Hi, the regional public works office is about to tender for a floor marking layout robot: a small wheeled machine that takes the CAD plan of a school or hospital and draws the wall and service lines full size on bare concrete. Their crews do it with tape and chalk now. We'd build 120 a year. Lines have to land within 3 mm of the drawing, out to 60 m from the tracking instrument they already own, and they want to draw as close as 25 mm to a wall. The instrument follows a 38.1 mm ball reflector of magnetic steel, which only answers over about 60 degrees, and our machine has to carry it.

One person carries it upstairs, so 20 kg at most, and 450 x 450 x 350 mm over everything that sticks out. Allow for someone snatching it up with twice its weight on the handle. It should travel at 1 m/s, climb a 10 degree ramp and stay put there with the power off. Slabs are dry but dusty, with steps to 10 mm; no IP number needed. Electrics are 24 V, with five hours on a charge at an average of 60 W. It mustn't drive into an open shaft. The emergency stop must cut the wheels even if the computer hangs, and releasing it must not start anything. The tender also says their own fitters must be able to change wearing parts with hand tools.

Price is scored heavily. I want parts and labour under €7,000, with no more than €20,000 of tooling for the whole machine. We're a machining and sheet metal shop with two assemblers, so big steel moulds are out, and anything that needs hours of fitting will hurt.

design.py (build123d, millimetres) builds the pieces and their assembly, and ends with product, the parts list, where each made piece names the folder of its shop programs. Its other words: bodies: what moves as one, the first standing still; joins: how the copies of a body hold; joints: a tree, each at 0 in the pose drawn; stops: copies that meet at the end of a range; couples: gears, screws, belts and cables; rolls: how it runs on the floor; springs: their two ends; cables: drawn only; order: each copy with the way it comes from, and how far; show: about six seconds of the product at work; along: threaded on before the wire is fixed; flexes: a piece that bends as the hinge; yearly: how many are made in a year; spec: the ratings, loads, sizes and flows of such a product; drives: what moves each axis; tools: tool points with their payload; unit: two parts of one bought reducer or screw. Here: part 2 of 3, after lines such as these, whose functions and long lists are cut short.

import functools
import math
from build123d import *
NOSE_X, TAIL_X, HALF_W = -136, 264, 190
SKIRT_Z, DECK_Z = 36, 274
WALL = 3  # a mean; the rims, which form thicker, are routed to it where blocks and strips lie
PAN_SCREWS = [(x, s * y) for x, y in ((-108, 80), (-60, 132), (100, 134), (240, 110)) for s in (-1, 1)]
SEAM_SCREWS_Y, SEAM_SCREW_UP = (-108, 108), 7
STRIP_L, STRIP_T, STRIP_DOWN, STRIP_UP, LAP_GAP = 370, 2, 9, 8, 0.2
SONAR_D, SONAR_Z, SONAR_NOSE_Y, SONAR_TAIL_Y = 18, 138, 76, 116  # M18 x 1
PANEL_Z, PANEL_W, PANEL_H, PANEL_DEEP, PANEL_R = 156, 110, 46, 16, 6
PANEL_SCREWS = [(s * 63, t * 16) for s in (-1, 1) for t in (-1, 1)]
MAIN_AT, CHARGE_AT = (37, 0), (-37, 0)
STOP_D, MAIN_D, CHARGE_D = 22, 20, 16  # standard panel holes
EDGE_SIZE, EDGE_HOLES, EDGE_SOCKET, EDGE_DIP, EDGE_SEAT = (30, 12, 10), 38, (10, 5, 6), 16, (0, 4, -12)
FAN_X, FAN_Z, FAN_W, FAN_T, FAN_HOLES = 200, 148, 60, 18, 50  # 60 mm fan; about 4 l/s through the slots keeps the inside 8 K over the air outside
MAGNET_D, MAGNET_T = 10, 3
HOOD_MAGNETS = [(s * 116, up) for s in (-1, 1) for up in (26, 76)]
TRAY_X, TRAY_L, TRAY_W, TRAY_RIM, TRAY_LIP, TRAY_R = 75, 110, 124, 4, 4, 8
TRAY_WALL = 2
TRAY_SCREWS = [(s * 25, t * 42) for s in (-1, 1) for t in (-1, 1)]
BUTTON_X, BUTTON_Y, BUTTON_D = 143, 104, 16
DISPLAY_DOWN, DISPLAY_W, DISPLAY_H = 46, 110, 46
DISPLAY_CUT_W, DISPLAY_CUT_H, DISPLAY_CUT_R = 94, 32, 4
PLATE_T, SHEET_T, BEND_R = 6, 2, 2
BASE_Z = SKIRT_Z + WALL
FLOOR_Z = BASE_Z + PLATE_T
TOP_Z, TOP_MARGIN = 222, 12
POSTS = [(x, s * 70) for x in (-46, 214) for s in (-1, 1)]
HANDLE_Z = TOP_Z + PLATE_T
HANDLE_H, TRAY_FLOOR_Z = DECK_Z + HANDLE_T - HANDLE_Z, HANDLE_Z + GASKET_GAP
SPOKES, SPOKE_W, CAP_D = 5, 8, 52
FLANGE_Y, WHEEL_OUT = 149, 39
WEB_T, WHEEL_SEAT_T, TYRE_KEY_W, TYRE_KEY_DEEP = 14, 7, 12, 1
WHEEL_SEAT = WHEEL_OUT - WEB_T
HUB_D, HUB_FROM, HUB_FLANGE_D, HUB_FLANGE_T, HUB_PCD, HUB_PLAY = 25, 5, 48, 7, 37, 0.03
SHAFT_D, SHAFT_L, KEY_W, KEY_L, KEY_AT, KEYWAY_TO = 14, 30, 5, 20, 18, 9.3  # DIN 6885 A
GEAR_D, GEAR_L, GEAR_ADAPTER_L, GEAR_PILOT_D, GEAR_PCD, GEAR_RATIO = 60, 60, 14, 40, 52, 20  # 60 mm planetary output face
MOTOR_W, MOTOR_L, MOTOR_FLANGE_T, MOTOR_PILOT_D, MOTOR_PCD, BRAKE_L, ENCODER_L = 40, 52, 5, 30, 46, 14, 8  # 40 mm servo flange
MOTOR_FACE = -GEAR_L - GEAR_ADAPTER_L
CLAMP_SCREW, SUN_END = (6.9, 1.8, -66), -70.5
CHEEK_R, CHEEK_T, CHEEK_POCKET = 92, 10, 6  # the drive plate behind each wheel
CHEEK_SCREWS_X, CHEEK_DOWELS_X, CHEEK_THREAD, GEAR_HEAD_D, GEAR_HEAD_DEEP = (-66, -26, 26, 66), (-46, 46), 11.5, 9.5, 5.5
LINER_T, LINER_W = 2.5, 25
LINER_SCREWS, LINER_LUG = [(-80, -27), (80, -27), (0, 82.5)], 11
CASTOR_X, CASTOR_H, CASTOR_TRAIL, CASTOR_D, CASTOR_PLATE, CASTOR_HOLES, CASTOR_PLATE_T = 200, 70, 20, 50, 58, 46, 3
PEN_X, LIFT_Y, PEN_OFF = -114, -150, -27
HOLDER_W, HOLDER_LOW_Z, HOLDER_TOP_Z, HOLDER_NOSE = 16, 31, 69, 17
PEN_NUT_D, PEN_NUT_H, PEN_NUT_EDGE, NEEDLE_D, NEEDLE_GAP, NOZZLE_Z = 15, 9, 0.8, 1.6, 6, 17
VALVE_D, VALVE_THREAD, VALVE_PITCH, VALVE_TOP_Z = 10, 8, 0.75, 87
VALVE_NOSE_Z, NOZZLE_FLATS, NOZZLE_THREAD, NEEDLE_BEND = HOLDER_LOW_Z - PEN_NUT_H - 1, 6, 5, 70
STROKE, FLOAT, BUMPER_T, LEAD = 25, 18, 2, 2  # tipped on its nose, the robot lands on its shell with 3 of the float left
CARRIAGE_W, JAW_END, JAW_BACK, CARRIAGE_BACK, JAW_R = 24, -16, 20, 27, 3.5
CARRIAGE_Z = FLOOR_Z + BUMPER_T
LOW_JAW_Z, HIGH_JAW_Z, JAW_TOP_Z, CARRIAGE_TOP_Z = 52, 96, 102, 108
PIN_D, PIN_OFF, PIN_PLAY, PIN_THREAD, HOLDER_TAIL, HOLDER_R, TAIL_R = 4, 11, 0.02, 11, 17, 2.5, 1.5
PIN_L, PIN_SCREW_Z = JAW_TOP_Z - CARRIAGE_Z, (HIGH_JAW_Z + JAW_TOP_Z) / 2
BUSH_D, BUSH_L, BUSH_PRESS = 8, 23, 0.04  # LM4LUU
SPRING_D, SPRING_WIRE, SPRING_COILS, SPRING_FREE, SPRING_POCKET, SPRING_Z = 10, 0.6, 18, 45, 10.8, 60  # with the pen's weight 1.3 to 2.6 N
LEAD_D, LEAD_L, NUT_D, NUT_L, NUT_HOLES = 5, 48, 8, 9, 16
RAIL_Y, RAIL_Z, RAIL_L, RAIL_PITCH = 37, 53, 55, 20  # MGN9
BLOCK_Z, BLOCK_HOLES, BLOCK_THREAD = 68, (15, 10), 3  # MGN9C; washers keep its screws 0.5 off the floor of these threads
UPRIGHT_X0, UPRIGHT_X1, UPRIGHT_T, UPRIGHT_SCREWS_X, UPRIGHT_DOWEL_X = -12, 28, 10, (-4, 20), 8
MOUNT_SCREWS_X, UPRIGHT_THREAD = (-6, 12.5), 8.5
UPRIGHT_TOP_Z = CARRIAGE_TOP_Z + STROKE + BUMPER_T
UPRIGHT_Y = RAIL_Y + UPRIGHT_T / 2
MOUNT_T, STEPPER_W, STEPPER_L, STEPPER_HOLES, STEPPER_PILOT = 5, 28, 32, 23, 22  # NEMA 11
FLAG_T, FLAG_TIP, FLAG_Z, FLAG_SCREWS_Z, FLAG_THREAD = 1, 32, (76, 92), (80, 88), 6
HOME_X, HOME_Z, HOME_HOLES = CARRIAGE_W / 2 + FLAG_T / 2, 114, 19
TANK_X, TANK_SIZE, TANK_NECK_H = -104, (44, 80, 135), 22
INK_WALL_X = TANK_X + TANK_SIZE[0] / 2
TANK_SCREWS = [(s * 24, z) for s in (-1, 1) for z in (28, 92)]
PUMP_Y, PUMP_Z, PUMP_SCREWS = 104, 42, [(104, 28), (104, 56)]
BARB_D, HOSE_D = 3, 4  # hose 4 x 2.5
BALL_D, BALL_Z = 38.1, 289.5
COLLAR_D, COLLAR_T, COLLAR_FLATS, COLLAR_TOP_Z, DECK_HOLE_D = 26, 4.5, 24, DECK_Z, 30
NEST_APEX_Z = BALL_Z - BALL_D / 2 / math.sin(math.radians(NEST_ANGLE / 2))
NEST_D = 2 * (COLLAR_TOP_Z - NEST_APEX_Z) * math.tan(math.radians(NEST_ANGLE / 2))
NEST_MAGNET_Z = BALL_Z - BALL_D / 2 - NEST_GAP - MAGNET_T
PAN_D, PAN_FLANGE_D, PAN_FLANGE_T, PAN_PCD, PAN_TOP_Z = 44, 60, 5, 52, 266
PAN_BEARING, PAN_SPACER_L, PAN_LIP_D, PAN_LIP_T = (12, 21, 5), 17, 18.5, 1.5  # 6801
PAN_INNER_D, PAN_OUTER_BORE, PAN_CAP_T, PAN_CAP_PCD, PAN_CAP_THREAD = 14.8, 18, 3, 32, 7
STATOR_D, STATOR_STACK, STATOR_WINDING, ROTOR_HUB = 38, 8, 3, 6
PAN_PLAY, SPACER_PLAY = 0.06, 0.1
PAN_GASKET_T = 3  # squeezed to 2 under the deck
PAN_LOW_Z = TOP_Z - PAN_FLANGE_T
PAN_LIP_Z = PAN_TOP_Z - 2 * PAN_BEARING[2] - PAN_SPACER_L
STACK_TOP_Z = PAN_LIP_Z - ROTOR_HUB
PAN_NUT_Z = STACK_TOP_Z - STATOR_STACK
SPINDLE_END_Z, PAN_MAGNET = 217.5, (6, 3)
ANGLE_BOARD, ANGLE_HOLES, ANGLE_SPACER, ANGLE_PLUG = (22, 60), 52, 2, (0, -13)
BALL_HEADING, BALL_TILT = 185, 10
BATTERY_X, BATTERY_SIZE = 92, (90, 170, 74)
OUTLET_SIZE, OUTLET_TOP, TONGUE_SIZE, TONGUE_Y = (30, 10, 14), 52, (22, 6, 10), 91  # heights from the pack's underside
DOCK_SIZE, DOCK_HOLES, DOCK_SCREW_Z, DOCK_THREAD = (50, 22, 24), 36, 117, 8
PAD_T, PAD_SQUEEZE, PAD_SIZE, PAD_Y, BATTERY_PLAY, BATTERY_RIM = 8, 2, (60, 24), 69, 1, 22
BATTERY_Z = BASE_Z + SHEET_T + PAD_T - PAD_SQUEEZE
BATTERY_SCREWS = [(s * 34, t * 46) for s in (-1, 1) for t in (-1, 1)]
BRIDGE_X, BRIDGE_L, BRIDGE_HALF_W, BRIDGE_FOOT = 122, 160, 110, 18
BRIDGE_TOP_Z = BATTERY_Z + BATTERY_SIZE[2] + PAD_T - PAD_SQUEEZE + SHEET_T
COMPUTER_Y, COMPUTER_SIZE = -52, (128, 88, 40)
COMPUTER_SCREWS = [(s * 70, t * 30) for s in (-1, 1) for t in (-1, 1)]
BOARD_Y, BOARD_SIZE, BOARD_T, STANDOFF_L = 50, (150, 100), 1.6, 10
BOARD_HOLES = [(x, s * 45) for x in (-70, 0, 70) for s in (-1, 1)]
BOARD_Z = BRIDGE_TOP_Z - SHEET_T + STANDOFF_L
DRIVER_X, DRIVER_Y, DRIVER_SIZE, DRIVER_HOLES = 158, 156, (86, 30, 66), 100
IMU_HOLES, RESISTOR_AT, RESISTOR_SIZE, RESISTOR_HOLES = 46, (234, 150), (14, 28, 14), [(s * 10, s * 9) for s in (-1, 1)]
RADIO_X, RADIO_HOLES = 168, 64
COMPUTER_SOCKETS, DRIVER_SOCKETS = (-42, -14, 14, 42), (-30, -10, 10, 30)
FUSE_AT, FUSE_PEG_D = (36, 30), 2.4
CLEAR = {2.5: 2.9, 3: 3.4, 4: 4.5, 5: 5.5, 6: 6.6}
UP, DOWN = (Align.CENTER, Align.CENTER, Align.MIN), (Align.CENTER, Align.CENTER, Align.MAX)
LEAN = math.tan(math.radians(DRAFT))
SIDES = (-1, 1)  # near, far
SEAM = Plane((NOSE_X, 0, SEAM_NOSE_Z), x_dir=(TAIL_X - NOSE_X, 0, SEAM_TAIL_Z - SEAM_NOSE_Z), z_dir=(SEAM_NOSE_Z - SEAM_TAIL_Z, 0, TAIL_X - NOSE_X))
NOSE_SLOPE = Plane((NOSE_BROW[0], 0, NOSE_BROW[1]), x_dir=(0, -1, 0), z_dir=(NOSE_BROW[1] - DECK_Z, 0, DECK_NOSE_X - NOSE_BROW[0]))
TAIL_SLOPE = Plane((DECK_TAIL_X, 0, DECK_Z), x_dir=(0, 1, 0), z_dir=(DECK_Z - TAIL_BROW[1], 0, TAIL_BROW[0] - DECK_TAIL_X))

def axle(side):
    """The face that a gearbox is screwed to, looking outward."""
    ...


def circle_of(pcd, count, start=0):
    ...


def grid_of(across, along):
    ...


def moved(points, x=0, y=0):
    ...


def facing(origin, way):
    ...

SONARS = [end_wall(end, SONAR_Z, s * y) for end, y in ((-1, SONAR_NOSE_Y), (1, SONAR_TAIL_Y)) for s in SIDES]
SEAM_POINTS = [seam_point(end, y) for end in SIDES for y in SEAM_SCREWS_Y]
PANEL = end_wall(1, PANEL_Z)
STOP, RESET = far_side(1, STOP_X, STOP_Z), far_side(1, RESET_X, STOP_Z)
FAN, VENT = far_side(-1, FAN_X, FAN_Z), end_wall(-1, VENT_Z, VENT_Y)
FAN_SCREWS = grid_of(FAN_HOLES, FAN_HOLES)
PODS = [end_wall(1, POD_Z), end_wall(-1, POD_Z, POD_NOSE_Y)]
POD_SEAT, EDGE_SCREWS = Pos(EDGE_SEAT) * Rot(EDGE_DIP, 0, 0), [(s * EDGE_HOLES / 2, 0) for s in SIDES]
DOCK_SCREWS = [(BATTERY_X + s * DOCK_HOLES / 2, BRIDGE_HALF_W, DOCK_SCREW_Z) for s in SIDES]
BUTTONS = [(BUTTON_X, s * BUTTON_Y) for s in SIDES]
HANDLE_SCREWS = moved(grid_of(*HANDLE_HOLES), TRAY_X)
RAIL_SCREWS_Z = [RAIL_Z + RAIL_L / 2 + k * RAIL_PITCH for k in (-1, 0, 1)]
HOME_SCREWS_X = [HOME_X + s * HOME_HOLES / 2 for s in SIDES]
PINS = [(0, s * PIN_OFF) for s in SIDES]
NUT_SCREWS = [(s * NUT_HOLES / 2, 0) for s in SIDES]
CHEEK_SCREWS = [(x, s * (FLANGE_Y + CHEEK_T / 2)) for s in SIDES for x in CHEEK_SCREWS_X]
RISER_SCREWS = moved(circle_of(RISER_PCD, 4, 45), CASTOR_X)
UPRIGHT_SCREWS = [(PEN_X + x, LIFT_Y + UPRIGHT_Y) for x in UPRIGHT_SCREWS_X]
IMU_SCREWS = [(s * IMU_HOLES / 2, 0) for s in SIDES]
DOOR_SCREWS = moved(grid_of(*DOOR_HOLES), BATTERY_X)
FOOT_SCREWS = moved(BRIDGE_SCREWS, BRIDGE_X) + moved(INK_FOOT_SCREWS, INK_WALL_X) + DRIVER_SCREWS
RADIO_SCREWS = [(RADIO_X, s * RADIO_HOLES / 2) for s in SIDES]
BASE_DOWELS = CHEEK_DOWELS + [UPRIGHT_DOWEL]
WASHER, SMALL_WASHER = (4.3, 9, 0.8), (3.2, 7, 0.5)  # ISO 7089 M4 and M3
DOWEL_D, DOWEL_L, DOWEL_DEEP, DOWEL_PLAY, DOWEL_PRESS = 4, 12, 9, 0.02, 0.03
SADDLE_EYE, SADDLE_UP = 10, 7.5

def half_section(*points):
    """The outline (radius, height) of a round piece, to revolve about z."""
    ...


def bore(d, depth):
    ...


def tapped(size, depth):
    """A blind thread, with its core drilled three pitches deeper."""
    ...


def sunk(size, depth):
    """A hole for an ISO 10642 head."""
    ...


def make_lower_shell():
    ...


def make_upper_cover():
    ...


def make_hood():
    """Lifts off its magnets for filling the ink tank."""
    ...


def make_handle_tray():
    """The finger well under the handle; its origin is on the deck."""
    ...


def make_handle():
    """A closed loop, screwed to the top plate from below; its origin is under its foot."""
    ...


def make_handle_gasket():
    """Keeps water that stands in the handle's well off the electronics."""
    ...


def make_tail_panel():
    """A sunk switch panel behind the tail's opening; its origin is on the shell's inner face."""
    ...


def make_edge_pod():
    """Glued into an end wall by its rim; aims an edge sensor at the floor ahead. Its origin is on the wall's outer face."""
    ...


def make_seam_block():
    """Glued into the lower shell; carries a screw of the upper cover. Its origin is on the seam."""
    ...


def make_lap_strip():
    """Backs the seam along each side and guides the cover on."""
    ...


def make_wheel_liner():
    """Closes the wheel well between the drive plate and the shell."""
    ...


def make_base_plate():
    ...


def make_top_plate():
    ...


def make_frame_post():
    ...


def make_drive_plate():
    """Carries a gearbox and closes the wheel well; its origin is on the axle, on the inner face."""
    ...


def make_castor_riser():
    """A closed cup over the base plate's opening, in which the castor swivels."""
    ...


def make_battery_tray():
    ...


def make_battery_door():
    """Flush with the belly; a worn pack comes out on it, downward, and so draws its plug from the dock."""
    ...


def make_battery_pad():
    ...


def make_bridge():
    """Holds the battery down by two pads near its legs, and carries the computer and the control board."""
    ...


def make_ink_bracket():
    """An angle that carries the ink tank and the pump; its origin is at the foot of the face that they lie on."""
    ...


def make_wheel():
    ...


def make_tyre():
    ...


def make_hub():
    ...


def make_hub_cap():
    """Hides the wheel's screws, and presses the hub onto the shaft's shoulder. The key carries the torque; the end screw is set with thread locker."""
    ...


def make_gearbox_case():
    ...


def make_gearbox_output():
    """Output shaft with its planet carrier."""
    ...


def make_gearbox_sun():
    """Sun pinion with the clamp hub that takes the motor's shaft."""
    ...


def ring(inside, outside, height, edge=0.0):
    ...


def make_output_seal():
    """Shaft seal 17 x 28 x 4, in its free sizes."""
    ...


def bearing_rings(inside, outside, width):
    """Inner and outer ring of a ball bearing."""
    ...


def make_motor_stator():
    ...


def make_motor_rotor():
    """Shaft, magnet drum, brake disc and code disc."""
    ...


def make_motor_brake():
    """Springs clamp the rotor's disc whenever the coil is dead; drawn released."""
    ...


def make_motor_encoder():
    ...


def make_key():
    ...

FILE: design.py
# Bought castor

def make_castor_plate():
    with BuildPart() as plate:
        with BuildSketch():
            RectangleRounded(CASTOR_PLATE, CASTOR_PLATE, 6)
            with Locations(*grid_of(CASTOR_HOLES, CASTOR_HOLES)):
                Circle(CLEAR[5] / 2, mode=Mode.SUBTRACT)
        extrude(amount=-CASTOR_PLATE_T)
        revolve(half_section((0, -3), (20, -3), (20, -7), (5, -7), (5, -14.1), (8, -14.1), (8, -16), (0, -16)), Axis.Z)
    return plate.part


def make_castor_fork():
    """Its origin is on the floor, under the king pin."""
    crown = CASTOR_H - 7.05
    with BuildPart() as fork:
        with Locations((0, 0, crown)):
            Cylinder(20, 9.6, align=DOWN)
        with BuildSketch(Plane.XZ):
            Polygon((12, crown - 9), (-19, crown - 9), (-CASTOR_TRAIL - 8, CASTOR_D / 2), (-CASTOR_TRAIL + 6, CASTOR_D / 2 - 5), align=None)
            with Locations((-CASTOR_TRAIL, CASTOR_D / 2)):
                Circle(9)
        extrude(amount=3, both=True)
        with Locations((0, 0, crown)):
            bore(10.1, 7)
        with Locations((0, 0, crown - 7)):
            bore(16.4, 2.6)
        with Locations(facing((-CASTOR_TRAIL, 10, CASTOR_D / 2), (0, 1, 0))):
            bore(8.1, 20)
    return fork.part


def make_castor_wheel():
    """Twin wheels on one axle."""
    r = CASTOR_D / 2
    with BuildPart() as wheel:
        revolve(half_section((0, -16), (r, -16), (r, -4), (8, -4), (8, -3.1), (4, -3.1), (4, 3.1), (8, 3.1), (8, 4), (r, 4), (r, 16), (0, 16)), Axis.Z)
        fillet(wheel.edges().filter_by(GeomType.CIRCLE).group_by(SortBy.RADIUS)[-1], 3)
    return wheel.part


# ---------------------------------------------------------------- pen lift; the origin of upright, carriage and holder is on the floor, under the lead screw

def make_lift_upright():
    with BuildPart() as upright:
        with Locations((UPRIGHT_X0, RAIL_Y, FLOOR_Z)):
            Box(UPRIGHT_X1 - UPRIGHT_X0, UPRIGHT_T, UPRIGHT_TOP_Z - FLOOR_Z, align=Align.MIN)
        with Locations(*[facing((0, RAIL_Y, z), (0, -1, 0)) for z in RAIL_SCREWS_Z]):
            bore(CLEAR[4], UPRIGHT_T)
        with Locations(*[facing((x, RAIL_Y, HOME_Z), (0, -1, 0)) for x in HOME_SCREWS_X]):
            bore(3, UPRIGHT_T)
        with Locations(*[facing((x, UPRIGHT_Y, FLOOR_Z), (0, 0, -1)) for x in UPRIGHT_SCREWS_X]):
            tapped(4, UPRIGHT_THREAD)
        with Locations(*[(x, UPRIGHT_Y, UPRIGHT_TOP_Z) for x in MOUNT_SCREWS_X]):
            tapped(4, UPRIGHT_THREAD)
        with Locations(facing((UPRIGHT_DOWEL_X, UPRIGHT_Y, FLOOR_Z), (0, 0, -1))):
            bore(DOWEL_D + DOWEL_PLAY, DOWEL_DEEP)
    return upright.part


def make_motor_mount():
    """Its origin is on its underside, on the lead screw."""
    half, back = STEPPER_W / 2 + 2, RAIL_Y + UPRIGHT_T
    with BuildPart() as mount:
        with BuildSketch() as outline:
            Polygon((-half, -half), (half, -half), (half, half), (UPRIGHT_X1, RAIL_Y - 6), (UPRIGHT_X1, back), (-half, back), align=None)
            fillet(outline.vertices(), 3)
            Circle(STEPPER_PILOT / 2 + 0.2, mode=Mode.SUBTRACT)
        extrude(amount=MOUNT_T)
        with Locations(*grid_of(STEPPER_HOLES, STEPPER_HOLES)):
            Hole(CLEAR[2.5] / 2)
        with Locations(*[(x, UPRIGHT_Y) for x in MOUNT_SCREWS_X]):
            Hole(CLEAR[4] / 2)
    return mount.part


def carriage_side():
    with BuildSketch() as side:
        Polygon((JAW_END, CARRIAGE_Z), (CARRIAGE_BACK, CARRIAGE_Z), (CARRIAGE_BACK, CARRIAGE_TOP_Z), (JAW_BACK, CARRIAGE_TOP_Z), (JAW_BACK, JAW_TOP_Z), (JAW_END, JAW_TOP_Z),
                (JAW_END, HIGH_JAW_Z), (JAW_BACK, HIGH_JAW_Z), (JAW_BACK, LOW_JAW_Z), (JAW_END, LOW_JAW_Z), align=None)
        fillet([v for v in side.vertices() if v.X == JAW_BACK and v.Y < CARRIAGE_TOP_Z], JAW_R)
    return Plane.YZ * side.sketch


def make_carriage():
    """A C whose jaws hold the pen holder's two pins; they slip in, and a set screw holds each."""
    with BuildPart() as carriage:
        extrude(carriage_side(), amount=CARRIAGE_W / 2, both=True)
        with Locations((0, 0, JAW_TOP_Z)):
            bore(NUT_D + 0.1, JAW_TOP_Z - HIGH_JAW_Z)
            with Locations(*NUT_SCREWS):
                bore(3, JAW_TOP_Z - HIGH_JAW_Z)
            with Locations(*PINS):
                bore(PIN_D + PIN_PLAY, PIN_L)
        with Locations(*[facing((CARRIAGE_W / 2, y, PIN_SCREW_Z), (1, 0, 0)) for _, y in PINS]):
            tapped(3, PIN_THREAD)
        with Locations(*[facing((x, JAW_BACK, BLOCK_Z + z), (0, -1, 0)) for x, z in grid_of(*BLOCK_HOLES)]):
            bore(CLEAR[3], CARRIAGE_BACK - JAW_BACK)
        with Locations(*[facing((CARRIAGE_W / 2, (JAW_BACK + CARRIAGE_BACK) / 2, z), (1, 0, 0)) for z in FLAG_SCREWS_Z]):
            tapped(2.5, FLAG_THREAD)
    return carriage.part


def holder_side():
    front, back, boss, boss_z = PEN_OFF - HOLDER_NOSE / 2, PEN_OFF + HOLDER_NOSE / 2, HOLDER_TAIL, HIGH_JAW_Z - FLOAT
    with BuildSketch() as side:
        Polygon((front, HOLDER_LOW_Z), (back, HOLDER_LOW_Z), (back, LOW_JAW_Z), (boss, LOW_JAW_Z),
                (boss, boss_z), (-boss, boss_z), (-boss, HOLDER_TOP_Z), (front, HOLDER_TOP_Z), align=None)
        fillet([v for v in side.vertices() if (v.X, v.Y) in ((back, LOW_JAW_Z), (-boss, HOLDER_TOP_Z))], HOLDER_R)
        fillet([v for v in side.vertices() if v.X == boss], TAIL_R)
    return Plane.YZ * side.sketch


def make_pen_holder():
    """Rolls on two pins in ball bushings, so that a drag at the nozzle cannot jam it; the top of its tail ends the float."""
    with BuildPart() as holder:
        extrude(holder_side(), amount=HOLDER_W / 2, both=True)
        with Locations((0, PEN_OFF, HOLDER_TOP_Z)):
            Hole(VALVE_D / 2)
        with Locations((0, 0, HIGH_JAW_Z - FLOAT)):
            CounterBoreHole(LEAD_D / 2 + 1, SPRING_POCKET / 2, HIGH_JAW_Z - FLOAT - SPRING_Z)
            with Locations(*PINS):
                Hole((BUSH_D - BUSH_PRESS) / 2)
    return holder.part


def make_pen_nut():
    """Draws the valve's head down onto the holder."""
    with BuildPart() as nut:
        Cylinder(PEN_NUT_D / 2, PEN_NUT_H, align=UP)
        chamfer(nut.edges().filter_by(GeomType.CIRCLE), PEN_NUT_EDGE)
        Hole(VALVE_THREAD / 2)
    return nut.part


def make_float_spring():
    return ring(SPRING_D - 2 * SPRING_WIRE, SPRING_D, HIGH_JAW_Z - SPRING_Z)


def make_home_flag():
    with BuildPart() as flag:
        with BuildSketch():
            with Locations((JAW_BACK, FLAG_Z[0])):
                RectangleRounded(FLAG_TIP - JAW_BACK, FLAG_Z[1] - FLAG_Z[0], 1, align=Align.MIN)
            with Locations(*[((JAW_BACK + CARRIAGE_BACK) / 2, z) for z in FLAG_SCREWS_Z]):
                Circle(CLEAR[2.5] / 2, mode=Mode.SUBTRACT)
        extrude(amount=FLAG_T)
    return flag.part


# Bought parts of the lift and the ink supply, by their outside sizes

def make_ink_valve():
    """Threaded nose with the nozzle's seat, solenoid body, head and hose barb."""
    r, nose = VALVE_D / 2 - 0.03, VALVE_NOSE_Z
    with BuildPart() as valve:
        revolve(half_section((0, nose), (VALVE_THREAD / 2 - 0.5, nose), (VALVE_THREAD / 2, nose + 0.5),
                             (VALVE_THREAD / 2, HOLDER_LOW_Z + 2), (r, HOLDER_LOW_Z + 3), (r, HOLDER_TOP_Z), (6, HOLDER_TOP_Z), (6, HOLDER_TOP_Z + 7), (4, HOLDER_TOP_Z + 8),
                             (4, VALVE_TOP_Z - 4), (BARB_D / 2, VALVE_TOP_Z - 4), (BARB_D / 2, VALVE_TOP_Z), (0, VALVE_TOP_Z)), Axis.Z)
        with Locations(facing((0, 0, nose), (0, 0, -1))):
            bore(4, NOZZLE_THREAD + 1)
    return valve.part


def make_nozzle():
    """Holds the filter and the needle, and unscrews from outside when they clog or wear. Its cone lifts the pen on what is too high for the needle."""
    shoulder = (NOZZLE_Z + VALVE_NOSE_Z) / 2
    with BuildPart() as nozzle:
        revolve(half_section((0, NOZZLE_Z), (NEEDLE_D / 2, NOZZLE_Z), (NOZZLE_FLATS / 2, shoulder), (2, shoulder), (2, VALVE_NOSE_Z + NOZZLE_THREAD), (0, VALVE_NOSE_Z + NOZZLE_THREAD)), Axis.Z)
        with BuildSketch(Plane.XY.offset(shoulder)):
            RegularPolygon(NOZZLE_FLATS / 2, 6, major_radius=False)
        extrude(amount=VALVE_NOSE_Z - shoulder)
    return nozzle.part


def make_needle():
    """The nozzle's soft tube, which throws the ink across the gap; it folds aside at a ridge and springs back."""
    with BuildPart() as needle:
        revolve(half_section((0, NEEDLE_GAP), (0.4, NEEDLE_GAP), (NEEDLE_D / 2, NEEDLE_GAP + 2), (NEEDLE_D / 2, NOZZLE_Z), (0, NOZZLE_Z)), Axis.Z)
    return needle.part


def make_ball_bushing():
    return ring(PIN_D + PIN_PLAY, BUSH_D, BUSH_L, 0.3)


def make_rail():
    with BuildPart() as rail:
        with BuildSketch(Plane.XY.offset(RAIL_Z)):
            with Locations((0, RAIL_Y)):
                Rectangle(9, 6.5, align=(Align.CENTER, Align.MAX))
            with Locations(*[(s * 4.5, RAIL_Y - 4.5) for s in SIDES]):
                Rectangle(1.6, 1.6, mode=Mode.SUBTRACT)
        extrude(amount=RAIL_L)
        with Locations(*[facing((0, RAIL_Y, z), (0, 1, 0)) for z in RAIL_SCREWS_Z]):
            bore(4, 6.5)
    return rail.part


def make_rail_block():
    with BuildPart() as block:
        with BuildSketch(Plane.XY.offset(BLOCK_Z)):
            with Locations((0, CARRIAGE_BACK)):
                Rectangle(20, 8, align=(Align.CENTER, Align.MIN))
            with Locations((0, RAIL_Y)):
                Rectangle(9.06, 6.53, align=(Align.CENTER, Align.MAX), mode=Mode.SUBTRACT)
            with Locations(*[(s * 4.5, RAIL_Y - 4.5) for s in SIDES]):
                Rectangle(1.54, 1.54)
        extrude(amount=14.45, both=True)
        with Locations(*[facing((x, CARRIAGE_BACK, BLOCK_Z + z), (0, -1, 0)) for x, z in grid_of(*BLOCK_HOLES)]):
            bore(3, BLOCK_THREAD)
    return block.part


def make_stepper():
    with BuildPart() as stepper:
        Box(STEPPER_W, STEPPER_W, STEPPER_L, align=UP)
        chamfer(stepper.edges().filter_by(Axis.Z), 1.5)
        Cylinder(STEPPER_PILOT / 2, 2, align=DOWN)
        with Locations((0, STEPPER_W / 2, STEPPER_L - 7)):
            Box(14, 6, 8, align=(Align.CENTER, Align.MIN, Align.CENTER))  # socket
        with Locations((0, 0, 5)):
            bore(LEAD_D + 0.05, 7)
            Cylinder(8, 22, align=UP, mode=Mode.SUBTRACT)
        with Locations(*[facing((x, y, 0), (0, 0, -1)) for x, y in grid_of(STEPPER_HOLES, STEPPER_HOLES)]):
            bore(2.5, 4)
    return stepper.part


def make_lead_screw():
    """The stepper's rotor and its Tr5 x 2 screw."""
    with BuildPart() as screw:
        revolve(half_section((0, -LEAD_L), (LEAD_D / 2 - 0.5, -LEAD_L), (LEAD_D / 2, 0.5 - LEAD_L), (LEAD_D / 2, 5.05), (7.7, 5.05), (7.7, 26.95), (0, 26.95)), Axis.Z)
    return screw.part


def make_lead_nut():
    with BuildPart() as nut:
        with BuildSketch():
            SlotOverall(NUT_HOLES + 7, 11)
            with Locations(*NUT_SCREWS):
                Circle(CLEAR[3] / 2, mode=Mode.SUBTRACT)
        extrude(amount=3)
        Cylinder(NUT_D / 2, NUT_L, align=DOWN)  # its end centres the float spring
        Hole(LEAD_D / 2 + 0.025)
    return nut.part


def make_home_switch():
    with BuildPart() as switch:
        with BuildSketch():
            SlotOverall(HOME_HOLES + 6.4, 6.4)
            with Locations(*[(s * HOME_HOLES / 2, 0) for s in SIDES]):
                Circle(1.6, mode=Mode.SUBTRACT)
        extrude(amount=3)
        with Locations(*[(s * 4.5, 0) for s in SIDES]):
            Box(4, 6.4, 9, align=UP)
    return switch.part


def make_ink_tank():
    depth, width, height = TANK_SIZE
    with BuildPart() as tank:
        Box(depth, width, height, align=UP)
        fillet(tank.edges(), 6)
        offset(amount=-1.5, mode=Mode.SUBTRACT)
        with Locations((0, 0, height - 1)):
            Cylinder(14, TANK_NECK_H + 1, align=UP)
            Hole(12, TANK_NECK_H + 1)
        with Locations(*[facing((depth / 2, y, z), (1, 0, 0)) for y, z in TANK_SCREWS]):
            Cylinder(5, 9, align=DOWN)
            bore(4, 7)
        with Locations(facing((0, width / 2 - 1, 12), (0, 1, 0))):
            Cylinder(BARB_D / 2, 9, align=UP)  # outlet barb
            Hole(0.8, 9)
    return tank.part


def make_tank_cap():
    with BuildPart() as cap:
        Cylinder(16.5, 14, align=DOWN)
        chamfer(cap.edges().filter_by(GeomType.CIRCLE).sort_by(Axis.Z)[-1], 1)
        with Locations((0, 0, -2)):
            bore(28, 12)
        Hole(0.5)  # vent
    return cap.part


def make_ink_pump():
    """Its origin is in the middle of the face that is screwed down."""
    with BuildPart() as pump:
        Box(30, 32, 44, align=(Align.MAX, Align.CENTER, Align.CENTER))
        fillet(pump.edges().filter_by(Axis.Z), 3)
        with Locations((-15, 0, -22)):
            Cylinder(12, 14, align=DOWN)
        with Locations(*[(-15, s * 8, 22) for s in SIDES]):
            Cylinder(BARB_D / 2, 8, align=UP)
        with Locations(*[facing((0, y - PUMP_Y, z - PUMP_Z), (1, 0, 0)) for y, z in PUMP_SCREWS]):
            bore(3, 7)
    return pump.part


# ---------------------------------------------------------------- target; the origin of housing and spindle is on the floor

def make_pan_housing():
    seat, lip, r = PAN_BEARING[1] / 2, PAN_LIP_Z - PAN_LIP_T, STATOR_D / 2
    with BuildPart() as housing:
        revolve(half_section((r + 0.5, PAN_LOW_Z), (PAN_FLANGE_D / 2, PAN_LOW_Z), (PAN_FLANGE_D / 2, TOP_Z), (PAN_D / 2, TOP_Z), (PAN_D / 2, PAN_TOP_Z - 0.5), (PAN_D / 2 - 0.5, PAN_TOP_Z),
                             (seat + 0.5, PAN_TOP_Z), (seat, PAN_TOP_Z - 0.5), (seat, PAN_LIP_Z), (PAN_LIP_D / 2, PAN_LIP_Z), (PAN_LIP_D / 2, lip),
                             (r - 1, lip), (r - 1, STACK_TOP_Z), (r, STACK_TOP_Z), (r, PAN_LOW_Z + 0.5)), Axis.Z)
        with Locations(*[(x, y, PAN_TOP_Z) for x, y in circle_of(PAN_CAP_PCD, 3)]):
            tapped(3, PAN_CAP_THREAD)
        with Locations((0, 0, TOP_Z)):
            with Locations(*circle_of(PAN_PCD, 4, 45)):
                bore(CLEAR[3], PAN_FLANGE_T)
            with Locations(*circle_of(ANGLE_HOLES, 2, 90)):
                bore(3, PAN_FLANGE_T)
    return housing.part


def make_pan_cap():
    with BuildPart() as cap:
        Cylinder(PAN_D / 2, PAN_CAP_T, align=UP)
        Hole(PAN_OUTER_BORE / 2)
        with Locations(*[(x, y, PAN_CAP_T) for x, y in circle_of(PAN_CAP_PCD, 3)]):
            sunk(3, PAN_CAP_T)
    return cap.part


def make_spindle():
    """From below: magnet pocket, M10 x 1 thread, journal, neck, and a collar with spanner flats and the reflector's nest."""
    journal, neck, collar_z = PAN_BEARING[0] / 2, PAN_INNER_D / 2, COLLAR_TOP_Z - COLLAR_T
    with BuildPart() as spindle:
        revolve(half_section((0, SPINDLE_END_Z), (4.5, SPINDLE_END_Z), (5, SPINDLE_END_Z + 0.5), (5, PAN_NUT_Z + 0.5), (4.2, PAN_NUT_Z + 0.5), (4.2, PAN_NUT_Z + 2),
                             (journal - 0.5, PAN_NUT_Z + 2), (journal, PAN_NUT_Z + 2.5), (journal, PAN_TOP_Z), (neck, PAN_TOP_Z), (neck, collar_z), (COLLAR_D / 2, collar_z),
                             (COLLAR_D / 2, COLLAR_TOP_Z), (NEST_D / 2, COLLAR_TOP_Z), (0, NEST_APEX_Z)), Axis.Z)
        with Locations(facing((0, 0, SPINDLE_END_Z), (0, 0, -1))):
            bore(PAN_MAGNET[0] + 0.1, PAN_MAGNET[1])
        # Pocket of the nest's magnet, and the flats
        with Locations((0, 0, COLLAR_TOP_Z)):
            bore(MAGNET_D + 0.1, COLLAR_TOP_Z - NEST_MAGNET_Z)
            with PolarLocations(COLLAR_FLATS / 2, 2, 90):
                Box(COLLAR_T, COLLAR_D, COLLAR_T, align=(Align.MIN, Align.CENTER, Align.MAX), mode=Mode.SUBTRACT)
    return spindle.part


def make_inner_spacer():
    return ring(PAN_BEARING[0] + SPACER_PLAY, PAN_INNER_D, PAN_SPACER_L)


def make_outer_spacer():
    return ring(PAN_OUTER_BORE, PAN_BEARING[1] - SPACER_PLAY, PAN_SPACER_L)


def make_pan_gasket():
    return ring(DECK_HOLE_D + 2, PAN_D, PAN_GASKET_T)


def make_pan_stator():
    r = STATOR_D / 2 - 0.015
    with BuildPart() as stator:
        revolve(half_section((12, STATOR_WINDING), (12, 0), (11.3, 0), (11.3, -STATOR_STACK), (12, -STATOR_STACK), (12, -STATOR_STACK - STATOR_WINDING), (17.3, -STATOR_STACK - STATOR_WINDING),
                             (17.3, -STATOR_STACK), (r, -STATOR_STACK), (r, -0.3), (r - 0.3, 0), (17.3, 0), (17.3, STATOR_WINDING)), Axis.Z)
    return stator.part


def make_pan_rotor():
    with BuildPart() as rotor:
        Cylinder(10.9, STATOR_STACK, align=DOWN)
        Cylinder(PAN_INNER_D / 2, ROTOR_HUB, align=UP)
        Hole(PAN_BEARING[0] / 2 + 0.01)
    return rotor.part


def ball_eye():
    """The mouth of the reflector's corner cube."""
    way = Vector(math.cos(math.radians(BALL_TILT)), 0, math.sin(math.radians(BALL_TILT)))
    return Plane(way * 15, z_dir=way)


def make_reflector():
    """A steel ball that lifts off its nest by hand. It is laid in looking at the tracker, and the magnet keeps it so; its origin is its centre."""
    with BuildPart() as ball:
        Sphere(BALL_D / 2)
        split(bisect_by=ball_eye(), keep=Keep.BOTTOM)
        with Locations(ball_eye()):
            bore(20, 3)
    return ball.part


def make_reflector_glass():  # only the window of the corner cube
    with BuildPart() as glass:
        Cylinder(10, 2, align=UP)
    return glass.part


# ---------------------------------------------------------------- boards and bought electrics

def make_control_board():
    with BuildPart() as board:
        with BuildSketch():
            RectangleRounded(*BOARD_SIZE, 3)
            with Locations(*BOARD_HOLES):
                Circle(1.6, mode=Mode.SUBTRACT)
            with Locations(FUSE_AT):
                Circle(FUSE_PEG_D / 2, mode=Mode.SUBTRACT)
        extrude(amount=BOARD_T)
    return board.part


def make_angle_board():
    with BuildPart() as board:
        with BuildSketch():
            RectangleRounded(*ANGLE_BOARD, 3)
            with Locations(*circle_of(ANGLE_HOLES, 2, 90)):
                Circle(1.6, mode=Mode.SUBTRACT)
        extrude(amount=BOARD_T)
    return board.part


def cased_unit(size, holes, screw, foot=2, fins=0, sockets=()):
    """A bought box on a foot plate with screw holes. sockets: (x, y, z of the middle, length, width, height)."""
    length, width, height = size
    with BuildPart() as unit:
        Box(length, width, height, align=UP)
        fillet(unit.edges().filter_by(Axis.Z), 2)
        with BuildSketch():
            RectangleRounded(max(length, *[2 * abs(x) + 3 * screw for x, _ in holes]), max(width, *[2 * abs(y) + 3 * screw for _, y in holes]), 2)
            with Locations(*holes):
                Circle(CLEAR[screw] / 2, mode=Mode.SUBTRACT)
        extrude(amount=foot)
        if fins:
            with Locations((0, 0, height)):
                with GridLocations(0, width / (fins + 1), 1, fins):
                    Box(length, width / (fins + 1) / 2, 6, align=DOWN, mode=Mode.SUBTRACT)
        for x, y, z, *box in sockets:
            with Locations((x, y, z)):
                Box(*box)
    return unit.part


def make_battery():
    """Its plug points upward, inside the bay's outline."""
    with BuildPart() as pack:
        Box(*BATTERY_SIZE, align=UP)
        fillet(pack.edges(), 4)
        with Locations((0, BATTERY_SIZE[1] / 2, OUTLET_TOP)):
            Box(*OUTLET_SIZE, align=(Align.CENTER, Align.MIN, Align.MAX))
        with Locations((0, TONGUE_Y, OUTLET_TOP)):
            Box(*TONGUE_SIZE, align=UP)
        chamfer(pack.faces(Select.LAST).sort_by(Axis.Z)[-1].edges(), 2)
    return pack.part


def make_battery_dock():
    """Takes the pack's plug as the door closes; its origin is the pack's."""
    back = BRIDGE_HALF_W - SHEET_T
    with BuildPart() as dock:
        with Locations((0, back, OUTLET_TOP + 1)):
            Box(*DOCK_SIZE, align=(Align.CENTER, Align.MAX, Align.MIN))
        with Locations((0, TONGUE_Y, OUTLET_TOP + 1)):
            Box(*TONGUE_SIZE, align=UP, mode=Mode.SUBTRACT)
        chamfer(dock.faces().sort_by(Axis.Z)[0].inner_wires()[0].edges(), 1)
        with Locations(*[facing((x - BATTERY_X, back, z - BATTERY_Z), (0, 1, 0)) for x, _, z in DOCK_SCREWS]):
            bore(3, DOCK_THREAD)
    return dock.part


def make_computer():
    return cased_unit(COMPUTER_SIZE, COMPUTER_SCREWS, 4, fins=10, sockets=[(x, -46, 18, 16, 4, 10) for x in COMPUTER_SOCKETS])


def make_servo_driver():
    return cased_unit(DRIVER_SIZE, [(s * DRIVER_HOLES / 2, 0) for s in SIDES], 4, sockets=[(x, 0, DRIVER_SIZE[2] + 3, 15, 12, 6) for x in DRIVER_SOCKETS])


def make_inertial_unit():
    return cased_unit((36, 36, 11), IMU_SCREWS, 3, sockets=[(-20, 12, 6, 4, 8, 6)])


def make_radio():
    with BuildPart() as radio:
        add(cased_unit((34, 54, 15), moved(RADIO_SCREWS, -RADIO_X), 3, sockets=[(-8, -29, 9, 10, 4, 7)]))
        with Locations(facing((9, 27, 9), (0, 1, 0))):
            Cylinder(4, 50, align=UP)  # aerial
    return radio.part


def make_edge_sensor():
    return cased_unit(EDGE_SIZE, EDGE_SCREWS, 3, sockets=[(0, 0, -EDGE_SOCKET[2] / 2, *EDGE_SOCKET)])


def make_brake_resistor():
    return cased_unit(RESISTOR_SIZE, RESISTOR_HOLES, 3, sockets=[(0, 0, RESISTOR_SIZE[2] + 2, 8, 10, 4)])


def make_fan():
    """Frame, struts and hub; it blows inward, along -z."""  # without its blades and filter mat
    with BuildPart() as fan:
        with BuildSketch():
            RectangleRounded(FAN_W, FAN_W, 4)
            Circle(FAN_W / 2 - 1.5, mode=Mode.SUBTRACT)
            with Locations(*FAN_SCREWS):
                Circle(CLEAR[4] / 2, mode=Mode.SUBTRACT)
        extrude(amount=-FAN_T)
        with Locations((0, 0, -FAN_T)):
            Cylinder(13, FAN_T - 5, align=UP)
            with PolarLocations(0, 2):
                Box(FAN_W / 2 - 1, 3, 2, align=(Align.MIN, Align.CENTER, Align.MIN))
    return fan.part


def panel_unit(thread, length, *head):
    """A bought unit on a threaded barrel; the panel's face is z = 0, and head is the outline in front of it."""
    with BuildPart() as unit:
        revolve(half_section((0, -length - 6), (thread / 4, -length - 6), (thread / 4, -length), (thread / 2 - 0.5, -length), (thread / 2, 0.5 - length), (thread / 2, 0), *head), Axis.Z)
    return unit.part


def make_button():
    return panel_unit(BUTTON_D, 18, (9, 0), (9, 1.2), (8, 2), (6, 2), (6, 4), (5.5, 4.5), (0, 4.5))


def make_sonar():
    return panel_unit(SONAR_D, 20, (11.5, 0), (11.5, 0.8), (10.5, 1.5), (7, 1.5), (7, 1), (0, 1))


def make_stop_button():
    return panel_unit(STOP_D, 24, (14, 0), (14, 4), (9, 4), (9, 12), (16, 12), (16, 18), (13, 22), (6, 23.5), (0, 23.5))


def make_main_switch():
    with BuildPart() as switch:
        add(panel_unit(MAIN_D, 18, (12, 0), (12, 2), (9, 3), (9, 5), (0, 5)))
        with Locations((0, 0, 5)):
            Box(5, 17, 8, align=UP)
    return switch.part


def make_charge_socket():
    return panel_unit(CHARGE_D, 12, (9.5, 0), (9.5, 2), (7.5, 2), (7.5, 7), (6, 7), (6, 1), (0, 1))


def make_display():
    with BuildPart() as display:
        with BuildSketch():
            RectangleRounded(DISPLAY_W, DISPLAY_H, 4)
        extrude(amount=1.5)
        chamfer(display.faces().sort_by(Axis.Z)[-1].edges(), 0.8)
        with BuildSketch():
            RectangleRounded(DISPLAY_CUT_W - 1, DISPLAY_CUT_H - 1, DISPLAY_CUT_R)
        extrude(amount=-6)
        with BuildSketch(Plane.XY.offset(1.5)):
            RectangleRounded(DISPLAY_CUT_W - 8, DISPLAY_CUT_H - 4, 1)
        extrude(amount=-0.5, mode=Mode.SUBTRACT)
    return display.part


# ---------------------------------------------------------------- standard parts

@functools.cache
def screw(kind, d, length):
    """ISO 4762 socket cap, ISO 7380 button or ISO 10642 countersunk screw."""
    r, head_r = d / 2, {2.5: 2.25, 3: 2.75, 4: 3.5, 5: 4.25, 6: 5}[d]
    head = {4762: [(r, 0), (head_r, 0), (head_r, 0.9 * d), (head_r - 0.1 * d, d), (0, d)],
            7380: [(r, 0), (0.95 * d, 0), (0.95 * d, 0.08 * d), (0.86 * d, 0.22 * d), (0.66 * d, 0.41 * d), (0.39 * d, 0.55 * d), (0, 0.55 * d)],
            10642: [(r, -0.62 * d), (1.12 * d, 0), (0, 0)]}[kind]
    with BuildPart() as piece:
        revolve(half_section((0, -length), (0.38 * d, -length), (r, 0.12 * d - length), *head), Axis.Z)
        with BuildSketch(Plane.XY.offset(head[-1][1])):
            RegularPolygon((0.4 if kind == 4762 else 0.31) * d, 6, major_radius=False)
        extrude(amount=-0.42 * d, mode=Mode.SUBTRACT)
    return piece.part


def set_screw(d, length):
    with BuildPart() as piece:
        revolve(half_section((0, -length), (0.38 * d, -length), (d / 2, 0.12 * d - length), (d / 2, 0), (0, 0)), Axis.Z)
        with BuildSketch():
            RegularPolygon(d / 4, 6, major_radius=False)
        extrude(amount=-d, mode=Mode.SUBTRACT)
    return piece.part

def tapping_screw(d, length):
    with BuildPart() as piece:
        revolve(half_section((0, -length), (0.1 * d, -length), (d / 2, 0.8 * d - length), (d / 2, 0), (0.95 * d, 0), (0.95 * d, 0.48 * d), (0.62 * d, 0.83 * d), (0, 0.83 * d)), Axis.Z)
    return piece.part


def nut(thread, flats, height):
    with BuildPart() as piece:
        with BuildSketch():
            RegularPolygon(flats / 2, 6, major_radius=False)
            Circle(thread / 2, mode=Mode.SUBTRACT)
        extrude(amount=height)
    return piece.part


def rod(d, length, edge):
    with BuildPart() as piece:
        Cylinder(d / 2, length, align=UP)
        chamfer(piece.edges().filter_by(GeomType.CIRCLE), edge)
    return piece.part


def make_insert(size, length):
    with BuildPart() as insert:
        Cylinder((size + 1) / 2, length, align=DOWN)
        Hole(size / 2)
    return insert.part


def make_clinch_nut():
    with BuildPart() as piece:
        Cylinder(3.95, 2, align=UP)
        Cylinder(2.7, 0.9, align=DOWN)
        Hole(2)
    return piece.part


def make_cable_saddle():
    """Its origin is in the middle of the eye, through which the cables run along x."""
    with BuildPart() as saddle:
        with Locations((0, 0, -SADDLE_UP)):
            Cylinder(7.5, 2, align=UP)
        with BuildSketch(Plane.YZ):
            Circle(SADDLE_EYE / 2 + 1.5)
            Circle(SADDLE_EYE / 2, mode=Mode.SUBTRACT)
        extrude(amount=2.5, both=True)
    return saddle.part


def make_bumper():
    with BuildPart() as bumper:
        Cone(3.35, 4, BUMPER_T, align=DOWN)
    return bumper.part


def at(points, z):
    """Places on a level, looking up."""
    return [Pos(x, y, z) for x, y in points]


def under(points, z):
    """Places on a level, looking down."""
    return [Pos(x, y, z) * Rot(180, 0, 0) for x, y in points]


if __name__ == "__main__":
    axles = [axle(side).location for side in SIDES]
    on_axles = lambda z=0: [place * Pos(0, 0, z) for place in axles]
    lift = Pos(PEN_X, LIFT_Y, 0)
    rail_screws = [lift * facing((0, RAIL_Y + UPRIGHT_T, z), (0, 1, 0)) for z in RAIL_SCREWS_Z]
    block_screws = [lift * facing((x, JAW_BACK, BLOCK_Z + z), (0, -1, 0)) for x, z in grid_of(*BLOCK_HOLES)]
    slope, panel = NOSE_SLOPE.location, PANEL.location
    panel_face = panel * Pos(0, 0, -PANEL_DEEP)
    ball = Pos(0, 0, BALL_Z) * Rot(0, 0, BALL_HEADING)
    seats = [place.location * POD_SEAT for place in PODS]
    button_places = [*at(BUTTONS, DECK_Z), RESET.location]
    blocks = [place.location * Pos(0, 0, -WALL - LAP_GAP) for place in SEAM_POINTS]
    seam_middle = SEAM.from_local_coords(((TAIL_X - NOSE_X) / 2, 0, 0))
    gear_inner, gear_outer = bearing_rings(17, 35, 10)
    pan_inner, pan_outer = bearing_rings(*PAN_BEARING)
    pan_bearings_z = (PAN_LIP_Z, PAN_TOP_Z - PAN_BEARING[2])
    many = lambda piece, places: [place * piece for place in places]

    assembly = Compound(children=[
        Pos(0, 0, BASE_Z) * make_base_plate(),  # Base plate-1
        Location() * make_lower_shell(),  # Lower shell-1
        Location() * make_upper_cover(),  # Upper cover-1
        Location() * make_hood(),  # Hood-1
        *many(ring(*WASHER), under(PAN_SCREWS, SKIRT_Z)),  # Belly washer
        *many(screw(7380, 4, 8), under(PAN_SCREWS, SKIRT_Z - WASHER[2])),  # Belly screw
        *many(make_seam_block(), blocks),  # Seam block
        *many(make_insert(4, 6), [place * Pos(0, SEAM_SCREW_UP) for place in blocks]),  # Seam insert
        *many(screw(7380, 4, 8), [place.location * Pos(0, SEAM_SCREW_UP, -3 * LEAN) for place in SEAM_POINTS]),  # Cover screw
        *many(make_lap_strip(), [Plane(seam_middle + (0, s * (HALF_W - WALL - LAP_GAP), 0), x_dir=SEAM.x_dir * s, z_dir=(0, -s, 0)).location for s in SIDES]),  # Lap strip
        *many(rod(MAGNET_D, MAGNET_T, 0.2), [slope * place for z in (-MAGNET_T, 0) for place in at(HOOD_MAGNETS, z)]),  # Hood magnet
        Pos(TRAY_X, 0, DECK_Z) * make_handle_tray(),  # Handle tray-1
        *many(screw(7380, 4, 10), at(moved(TRAY_SCREWS, TRAY_X), TRAY_FLOOR_Z + TRAY_WALL)),  # Tray screw
        Pos(TRAY_X, 0, HANDLE_Z) * make_handle(),  # Handle-1
        Pos(TRAY_X, 0, HANDLE_Z) * make_handle_gasket(),  # Handle gasket-1
        *many(screw(10642, 4, 12), under(HANDLE_SCREWS, TOP_Z)),  # Handle screw
        *many(make_button(), button_places),  # Button
        *many(nut(BUTTON_D, 19, 3), [place * Pos(0, 0, -WALL - 3) for place in button_places]),  # Button nut
        TAIL_SLOPE.location * Pos(0, -DISPLAY_DOWN) * make_display(),  # Display-1
        *many(make_sonar(), [place.location for place in SONARS]),  # Sonar
        *many(nut(SONAR_D, 24, 4), [place.location * Pos(0, 0, -WALL - 4) for place in SONARS]),  # Sonar nut
        panel * Pos(0, 0, -WALL) * make_tail_panel(),  # Tail panel-1
        *many(make_insert(3, 6), [panel * place for place in at(PANEL_SCREWS, -WALL)]),  # Panel insert
        *many(screw(7380, 3, 10), [panel * place for place in at(PANEL_SCREWS, 0)]),  # Panel screw
        STOP.location * make_stop_button(),  # Stop button-1
        STOP.location * Pos(0, 0, -WALL - 4) * nut(STOP_D, 27, 4),  # Stop nut-1
        panel_face * Pos(*MAIN_AT) * make_main_switch(),  # Main switch-1
        panel_face * Pos(*MAIN_AT, -WALL - 3) * nut(MAIN_D, 24, 3),  # Switch nut-1
        panel_face * Pos(*CHARGE_AT) * make_charge_socket(),  # Charge socket-1
        panel_face * Pos(*CHARGE_AT, -WALL - 3) * nut(CHARGE_D, 19, 3),  # Socket nut-1
        *many(make_edge_pod(), [place.location for place in PODS]),  # Edge pod
        *many(make_edge_sensor(), seats),  # Edge sensor
        *many(tapping_screw(2.9, 9.5), [seat * hole for seat in seats for hole in at(EDGE_SCREWS, 2)]),  # Edge screw
        FAN.location * Pos(0, 0, -WALL) * make_fan(),  # Fan-1
        *many(screw(7380, 4, 30), [FAN.location * hole for hole in at(FAN_SCREWS, 0)]),  # Fan screw
        *many(nut(4, 7, 3.2), [FAN.location * hole for hole in under(FAN_SCREWS, -WALL - FAN_T)]),  # Fan nut

        *many(make_drive_plate(), axles),  # Drive plate
        *many(rod(DOWEL_D, DOWEL_L, 0.4), at(BASE_DOWELS, BASE_Z + 0.5)),  # Dowel
        *many(screw(10642, 5, 16), under(CHEEK_SCREWS, BASE_Z)),  # Drive plate screw
        *many(make_wheel_liner(), on_axles(CHEEK_T)),  # Wheel liner
        *many(screw(7380, 3, 10), [place * hole for place in on_axles(CHEEK_T + LINER_T) for hole in at(LINER_SCREWS, 0)]),  # Liner screw
        *many(make_gearbox_case(), axles),  # Gearbox case
        *many(make_gearbox_output(), axles),  # Gearbox output
        *many(make_gearbox_sun(), axles),  # Gearbox sun
        *many(gear_inner, [place * Pos(0, 0, z) for place in axles for z in (-12, -24)]),  # Output bearing inner
        *many(gear_outer, [place * Pos(0, 0, z) for place in axles for z in (-12, -24)]),  # Output bearing outer
        *many(make_output_seal(), on_axles(-1)),  # Output seal
        *many(screw(4762, 5, 12), [place * hole for place in axles for hole in at(circle_of(GEAR_PCD, 4, 45), CHEEK_T - GEAR_HEAD_DEEP)]),  # Gearbox screw
        *many(make_motor_stator(), on_axles(MOTOR_FACE)),  # Motor stator
        *many(make_motor_rotor(), on_axles(MOTOR_FACE)),  # Motor rotor
        *many(make_motor_brake(), on_axles(MOTOR_FACE - MOTOR_L)),  # Motor brake
        *many(make_motor_encoder(), on_axles(MOTOR_FACE - MOTOR_L - BRAKE_L)),  # Motor encoder
        *many(screw(4762, 4, 12), [place * hole for place in axles for hole in under(circle_of(MOTOR_PCD, 4, 45), MOTOR_FACE - MOTOR_FLANGE_T)]),  # Motor screw
        *many(screw(4762, 3, 6), [place * facing(CLAMP_SCREW, (0, 1, 0)) for place in axles]),  # Clamp screw
        *many(make_key(), [place * Pos(SHAFT_D / 2 - 3, 0, KEY_AT) for place in axles]),  # Key
        *many(make_hub(), axles),  # Hub
        *many(make_wheel(), axles),  # Wheel
        *many(make_tyre(), axles),  # Tyre
        *many(screw(7380, 4, 12), [place * hole for place in axles for hole in at(circle_of(HUB_PCD, SPOKES), WHEEL_SEAT + WHEEL_SEAT_T)]),  # Wheel screw
        *many(make_hub_cap(), axles),  # Hub cap
        *many(screw(10642, 5, 20), on_axles(WHEEL_OUT)),  # Cap screw

        Pos(CASTOR_X, 0, FLOOR_Z) * make_castor_riser(),  # Castor riser-1
        *many(screw(10642, 4, 16), under(RISER_SCREWS, BASE_Z)),  # Riser screw
        Pos(CASTOR_X, 0, CASTOR_H) * make_castor_plate(),  # Castor plate-1
        Pos(CASTOR_X, 0, 0) * make_castor_fork(),  # Castor fork-1
        Pos(CASTOR_X - CASTOR_TRAIL, 0, CASTOR_D / 2) * Rot(90, 0, 0) * make_castor_wheel(),  # Castor wheel-1
        *many(screw(7380, 5, 10), under(moved(grid_of(CASTOR_HOLES, CASTOR_HOLES), CASTOR_X), CASTOR_H - CASTOR_PLATE_T)),  # Castor screw

        *many(make_frame_post(), at(POSTS, FLOOR_Z)),  # Frame post
        Pos(0, 0, TOP_Z) * make_top_plate(),  # Top plate-1
        *many(screw(10642, 6, 20), under(POSTS, BASE_Z) + at(POSTS, TOP_Z + PLATE_T)),  # Post screw

        lift * make_lift_upright(),  # Lift upright-1
        *many(screw(10642, 4, 12), under(UPRIGHT_SCREWS, BASE_Z)),  # Upright screw
        lift * make_rail(),  # Rail-1
        lift * make_rail_block(),  # Rail block-1
        *many(ring(*WASHER), rail_screws),  # Rail washer
        *many(Pos(0, 0, WASHER[2]) * screw(4762, 4, 16), rail_screws),  # Rail screw
        lift * make_carriage(),  # Carriage-1
        *many(ring(*SMALL_WASHER), block_screws),  # Carriage washer
        *many(Pos(0, 0, SMALL_WASHER[2]) * screw(7380, 3, 10), block_screws),  # Carriage screw
        *many(rod(PIN_D, PIN_L, 0.4), [lift * place for place in at(PINS, CARRIAGE_Z)]),  # Guide pin
        *many(set_screw(3, 10), [lift * facing((CARRIAGE_W / 2, y, PIN_SCREW_Z), (1, 0, 0)) for _, y in PINS]),  # Pin screw
        *many(make_ball_bushing(), [lift * place for place in at(PINS, HIGH_JAW_Z - FLOAT - BUSH_L)]),  # Ball bushing
        lift * Pos(0, 0, SPRING_Z) * make_float_spring(),  # Float spring-1
        lift * make_pen_holder(),  # Pen holder-1
        lift * Pos(0, PEN_OFF, 0) * make_ink_valve(),  # Ink valve-1
        lift * Pos(0, PEN_OFF, 0) * make_nozzle(),  # Nozzle-1
        lift * Pos(0, PEN_OFF, 0) * make_needle(),  # Needle-1
        lift * Pos(0, PEN_OFF, HOLDER_LOW_Z - PEN_NUT_H) * make_pen_nut(),  # Pen nut-1
        lift * Plane.YZ.offset(CARRIAGE_W / 2).location * make_home_flag(),  # Home flag-1
        *many(screw(4762, 2.5, 6), [lift * facing((CARRIAGE_W / 2 + FLAG_T, (JAW_BACK + CARRIAGE_BACK) / 2, z), (1, 0, 0)) for z in FLAG_SCREWS_Z]),  # Flag screw
        lift * Pos(HOME_X, RAIL_Y, HOME_Z) * Rot(90, 0, 0) * make_home_switch(),  # Home switch-1
        *many(screw(4762, 3, 10), [lift * facing((x, RAIL_Y - 3, HOME_Z), (0, -1, 0)) for x in HOME_SCREWS_X]),  # Home switch screw
        lift * Pos(0, 0, JAW_TOP_Z) * make_lead_nut(),  # Lead nut-1
        *many(screw(4762, 3, 8), [lift * place for place in at(NUT_SCREWS, JAW_TOP_Z + 3)]),  # Lead nut screw
        lift * Pos(0, 0, UPRIGHT_TOP_Z) * make_motor_mount(),  # Motor mount-1
        *many(screw(4762, 4, 12), [lift * Pos(x, UPRIGHT_Y, UPRIGHT_TOP_Z + MOUNT_T) for x in MOUNT_SCREWS_X]),  # Mount screw
        lift * Pos(0, 0, UPRIGHT_TOP_Z + MOUNT_T) * make_stepper(),  # Stepper-1
        lift * Pos(0, 0, UPRIGHT_TOP_Z + MOUNT_T) * make_lead_screw(),  # Lead screw-1
        *many(screw(4762, 2.5, 8), [lift * place for place in under(grid_of(STEPPER_HOLES, STEPPER_HOLES), UPRIGHT_TOP_Z)]),  # Stepper screw
        *many(make_bumper(), [lift * Pos(0, (JAW_BACK + CARRIAGE_BACK) / 2, UPRIGHT_TOP_Z), lift * Pos(0, JAW_BACK, FLOOR_Z) * Rot(180, 0, 0)]),  # Bumper

        Pos(INK_WALL_X, 0, FLOOR_Z) * make_ink_bracket(),  # Ink bracket-1
        Pos(TANK_X, 0, FLOOR_Z) * make_ink_tank(),  # Ink tank-1
        Pos(TANK_X, 0, FLOOR_Z + TANK_SIZE[2] + TANK_NECK_H + 2) * make_tank_cap(),  # Tank cap-1
        *many(screw(7380, 4, 8), [facing((INK_WALL_X + SHEET_T, y, FLOOR_Z + z), (1, 0, 0)) for y, z in TANK_SCREWS]),  # Tank screw
        Pos(INK_WALL_X, PUMP_Y, FLOOR_Z + PUMP_Z) * make_ink_pump(),  # Ink pump-1
        *many(screw(7380, 3, 8), [facing((INK_WALL_X + SHEET_T, y, FLOOR_Z + z), (1, 0, 0)) for y, z in PUMP_SCREWS]),  # Pump screw

        Location() * make_pan_housing(),  # Pan housing-1
        *many(screw(4762, 3, 10), under(circle_of(PAN_PCD, 4, 45), PAN_LOW_Z)),  # Pan housing screw
        *many(pan_inner, [Pos(0, 0, z) for z in pan_bearings_z]),  # Pan bearing inner
        *many(pan_outer, [Pos(0, 0, z) for z in pan_bearings_z]),  # Pan bearing outer
        Pos(0, 0, PAN_LIP_Z + PAN_BEARING[2]) * make_inner_spacer(),  # Inner spacer-1
        Pos(0, 0, PAN_LIP_Z + PAN_BEARING[2]) * make_outer_spacer(),  # Outer spacer-1
        Pos(0, 0, PAN_TOP_Z) * make_pan_cap(),  # Pan cap-1
        *many(screw(10642, 3, 8), at(circle_of(PAN_CAP_PCD, 3), PAN_TOP_Z + PAN_CAP_T)),  # Pan cap screw
        Pos(0, 0, PAN_TOP_Z + PAN_CAP_T) * make_pan_gasket(),  # Pan gasket-1
        Location() * make_spindle(),  # Spindle-1
        Pos(0, 0, STACK_TOP_Z) * make_pan_stator(),  # Pan stator-1
        Pos(0, 0, STACK_TOP_Z) * make_pan_rotor(),  # Pan rotor-1
        Pos(0, 0, PAN_NUT_Z - 5) * nut(10, 16, 5),  # Spindle nut-1
        Pos(0, 0, SPINDLE_END_Z) * rod(*PAN_MAGNET, 0.2),  # Angle magnet-1
        *many(ring(3.2, 6, ANGLE_SPACER), at(circle_of(ANGLE_HOLES, 2, 90), PAN_LOW_Z - ANGLE_SPACER)),  # Board spacer
        Pos(0, 0, PAN_LOW_Z - ANGLE_SPACER - BOARD_T) * make_angle_board(),  # Angle board-1
        *many(screw(4762, 3, 8), under(circle_of(ANGLE_HOLES, 2, 90), PAN_LOW_Z - ANGLE_SPACER - BOARD_T)),  # Angle board screw
        Pos(0, 0, NEST_MAGNET_Z) * rod(MAGNET_D, MAGNET_T, 0.2),  # Nest magnet-1
        ball * make_reflector(),  # Reflector-1
        ball * ball_eye().location * Pos(0, 0, -3) * make_reflector_glass(),  # Reflector glass-1

        Pos(BATTERY_X, 0, SKIRT_Z) * make_battery_door(),  # Battery door-1
        *many(screw(7380, 4, 8), under(DOOR_SCREWS, SKIRT_Z)),  # Door screw
        Pos(BATTERY_X, 0, BASE_Z) * make_battery_tray(),  # Battery tray-1
        *many(screw(10642, 4, 8), under(moved(BATTERY_SCREWS, BATTERY_X), SKIRT_Z)),  # Battery tray screw
        *many(make_battery_pad(), [Pos(BATTERY_X, s * PAD_Y, z) for z in (BASE_Z + SHEET_T, BRIDGE_TOP_Z - SHEET_T - PAD_T) for s in SIDES]),  # Battery pad
        Pos(BATTERY_X, 0, BATTERY_Z) * make_battery(),  # Battery-1
        Pos(BRIDGE_X, 0, FLOOR_Z) * make_bridge(),  # Bridge-1
        Pos(BATTERY_X, 0, BATTERY_Z) * make_battery_dock(),  # Battery dock-1
        *many(screw(7380, 3, 8), [facing(point, (0, 1, 0)) for point in DOCK_SCREWS]),  # Dock screw
        *many(ring(*WASHER), at(FOOT_SCREWS, FLOOR_Z + SHEET_T)),  # Foot washer
        *many(screw(7380, 4, 8), at(FOOT_SCREWS, FLOOR_Z + SHEET_T + WASHER[2])),  # Foot screw
        *many(make_clinch_nut(), under(moved(COMPUTER_SCREWS, BRIDGE_X, COMPUTER_Y), BRIDGE_TOP_Z - SHEET_T) + at(moved(BATTERY_SCREWS, BATTERY_X), BASE_Z + SHEET_T)),  # Clinch nut
        *many(ring(3, 4.2, STANDOFF_L), at(moved(BOARD_HOLES, BRIDGE_X, BOARD_Y), BRIDGE_TOP_Z - SHEET_T)),  # Standoff
        Pos(BRIDGE_X, COMPUTER_Y, BRIDGE_TOP_Z) * make_computer(),  # Computer-1
        *many(screw(7380, 4, 6), at(moved(COMPUTER_SCREWS, BRIDGE_X, COMPUTER_Y), BRIDGE_TOP_Z + 2)),  # Computer screw
        Pos(BRIDGE_X, BOARD_Y, BOARD_Z) * make_control_board(),  # Control board-1
        *many(screw(4762, 3, 6), at(moved(BOARD_HOLES, BRIDGE_X, BOARD_Y), BOARD_Z + BOARD_T)),  # Board screw
        *many(make_servo_driver(), [Pos(DRIVER_X, s * DRIVER_Y, FLOOR_Z) for s in SIDES]),  # Servo driver
        Pos(0, 0, FLOOR_Z) * make_inertial_unit(),  # Inertial unit-1
        Pos(*RESISTOR_AT, FLOOR_Z) * make_brake_resistor(),  # Brake resistor-1
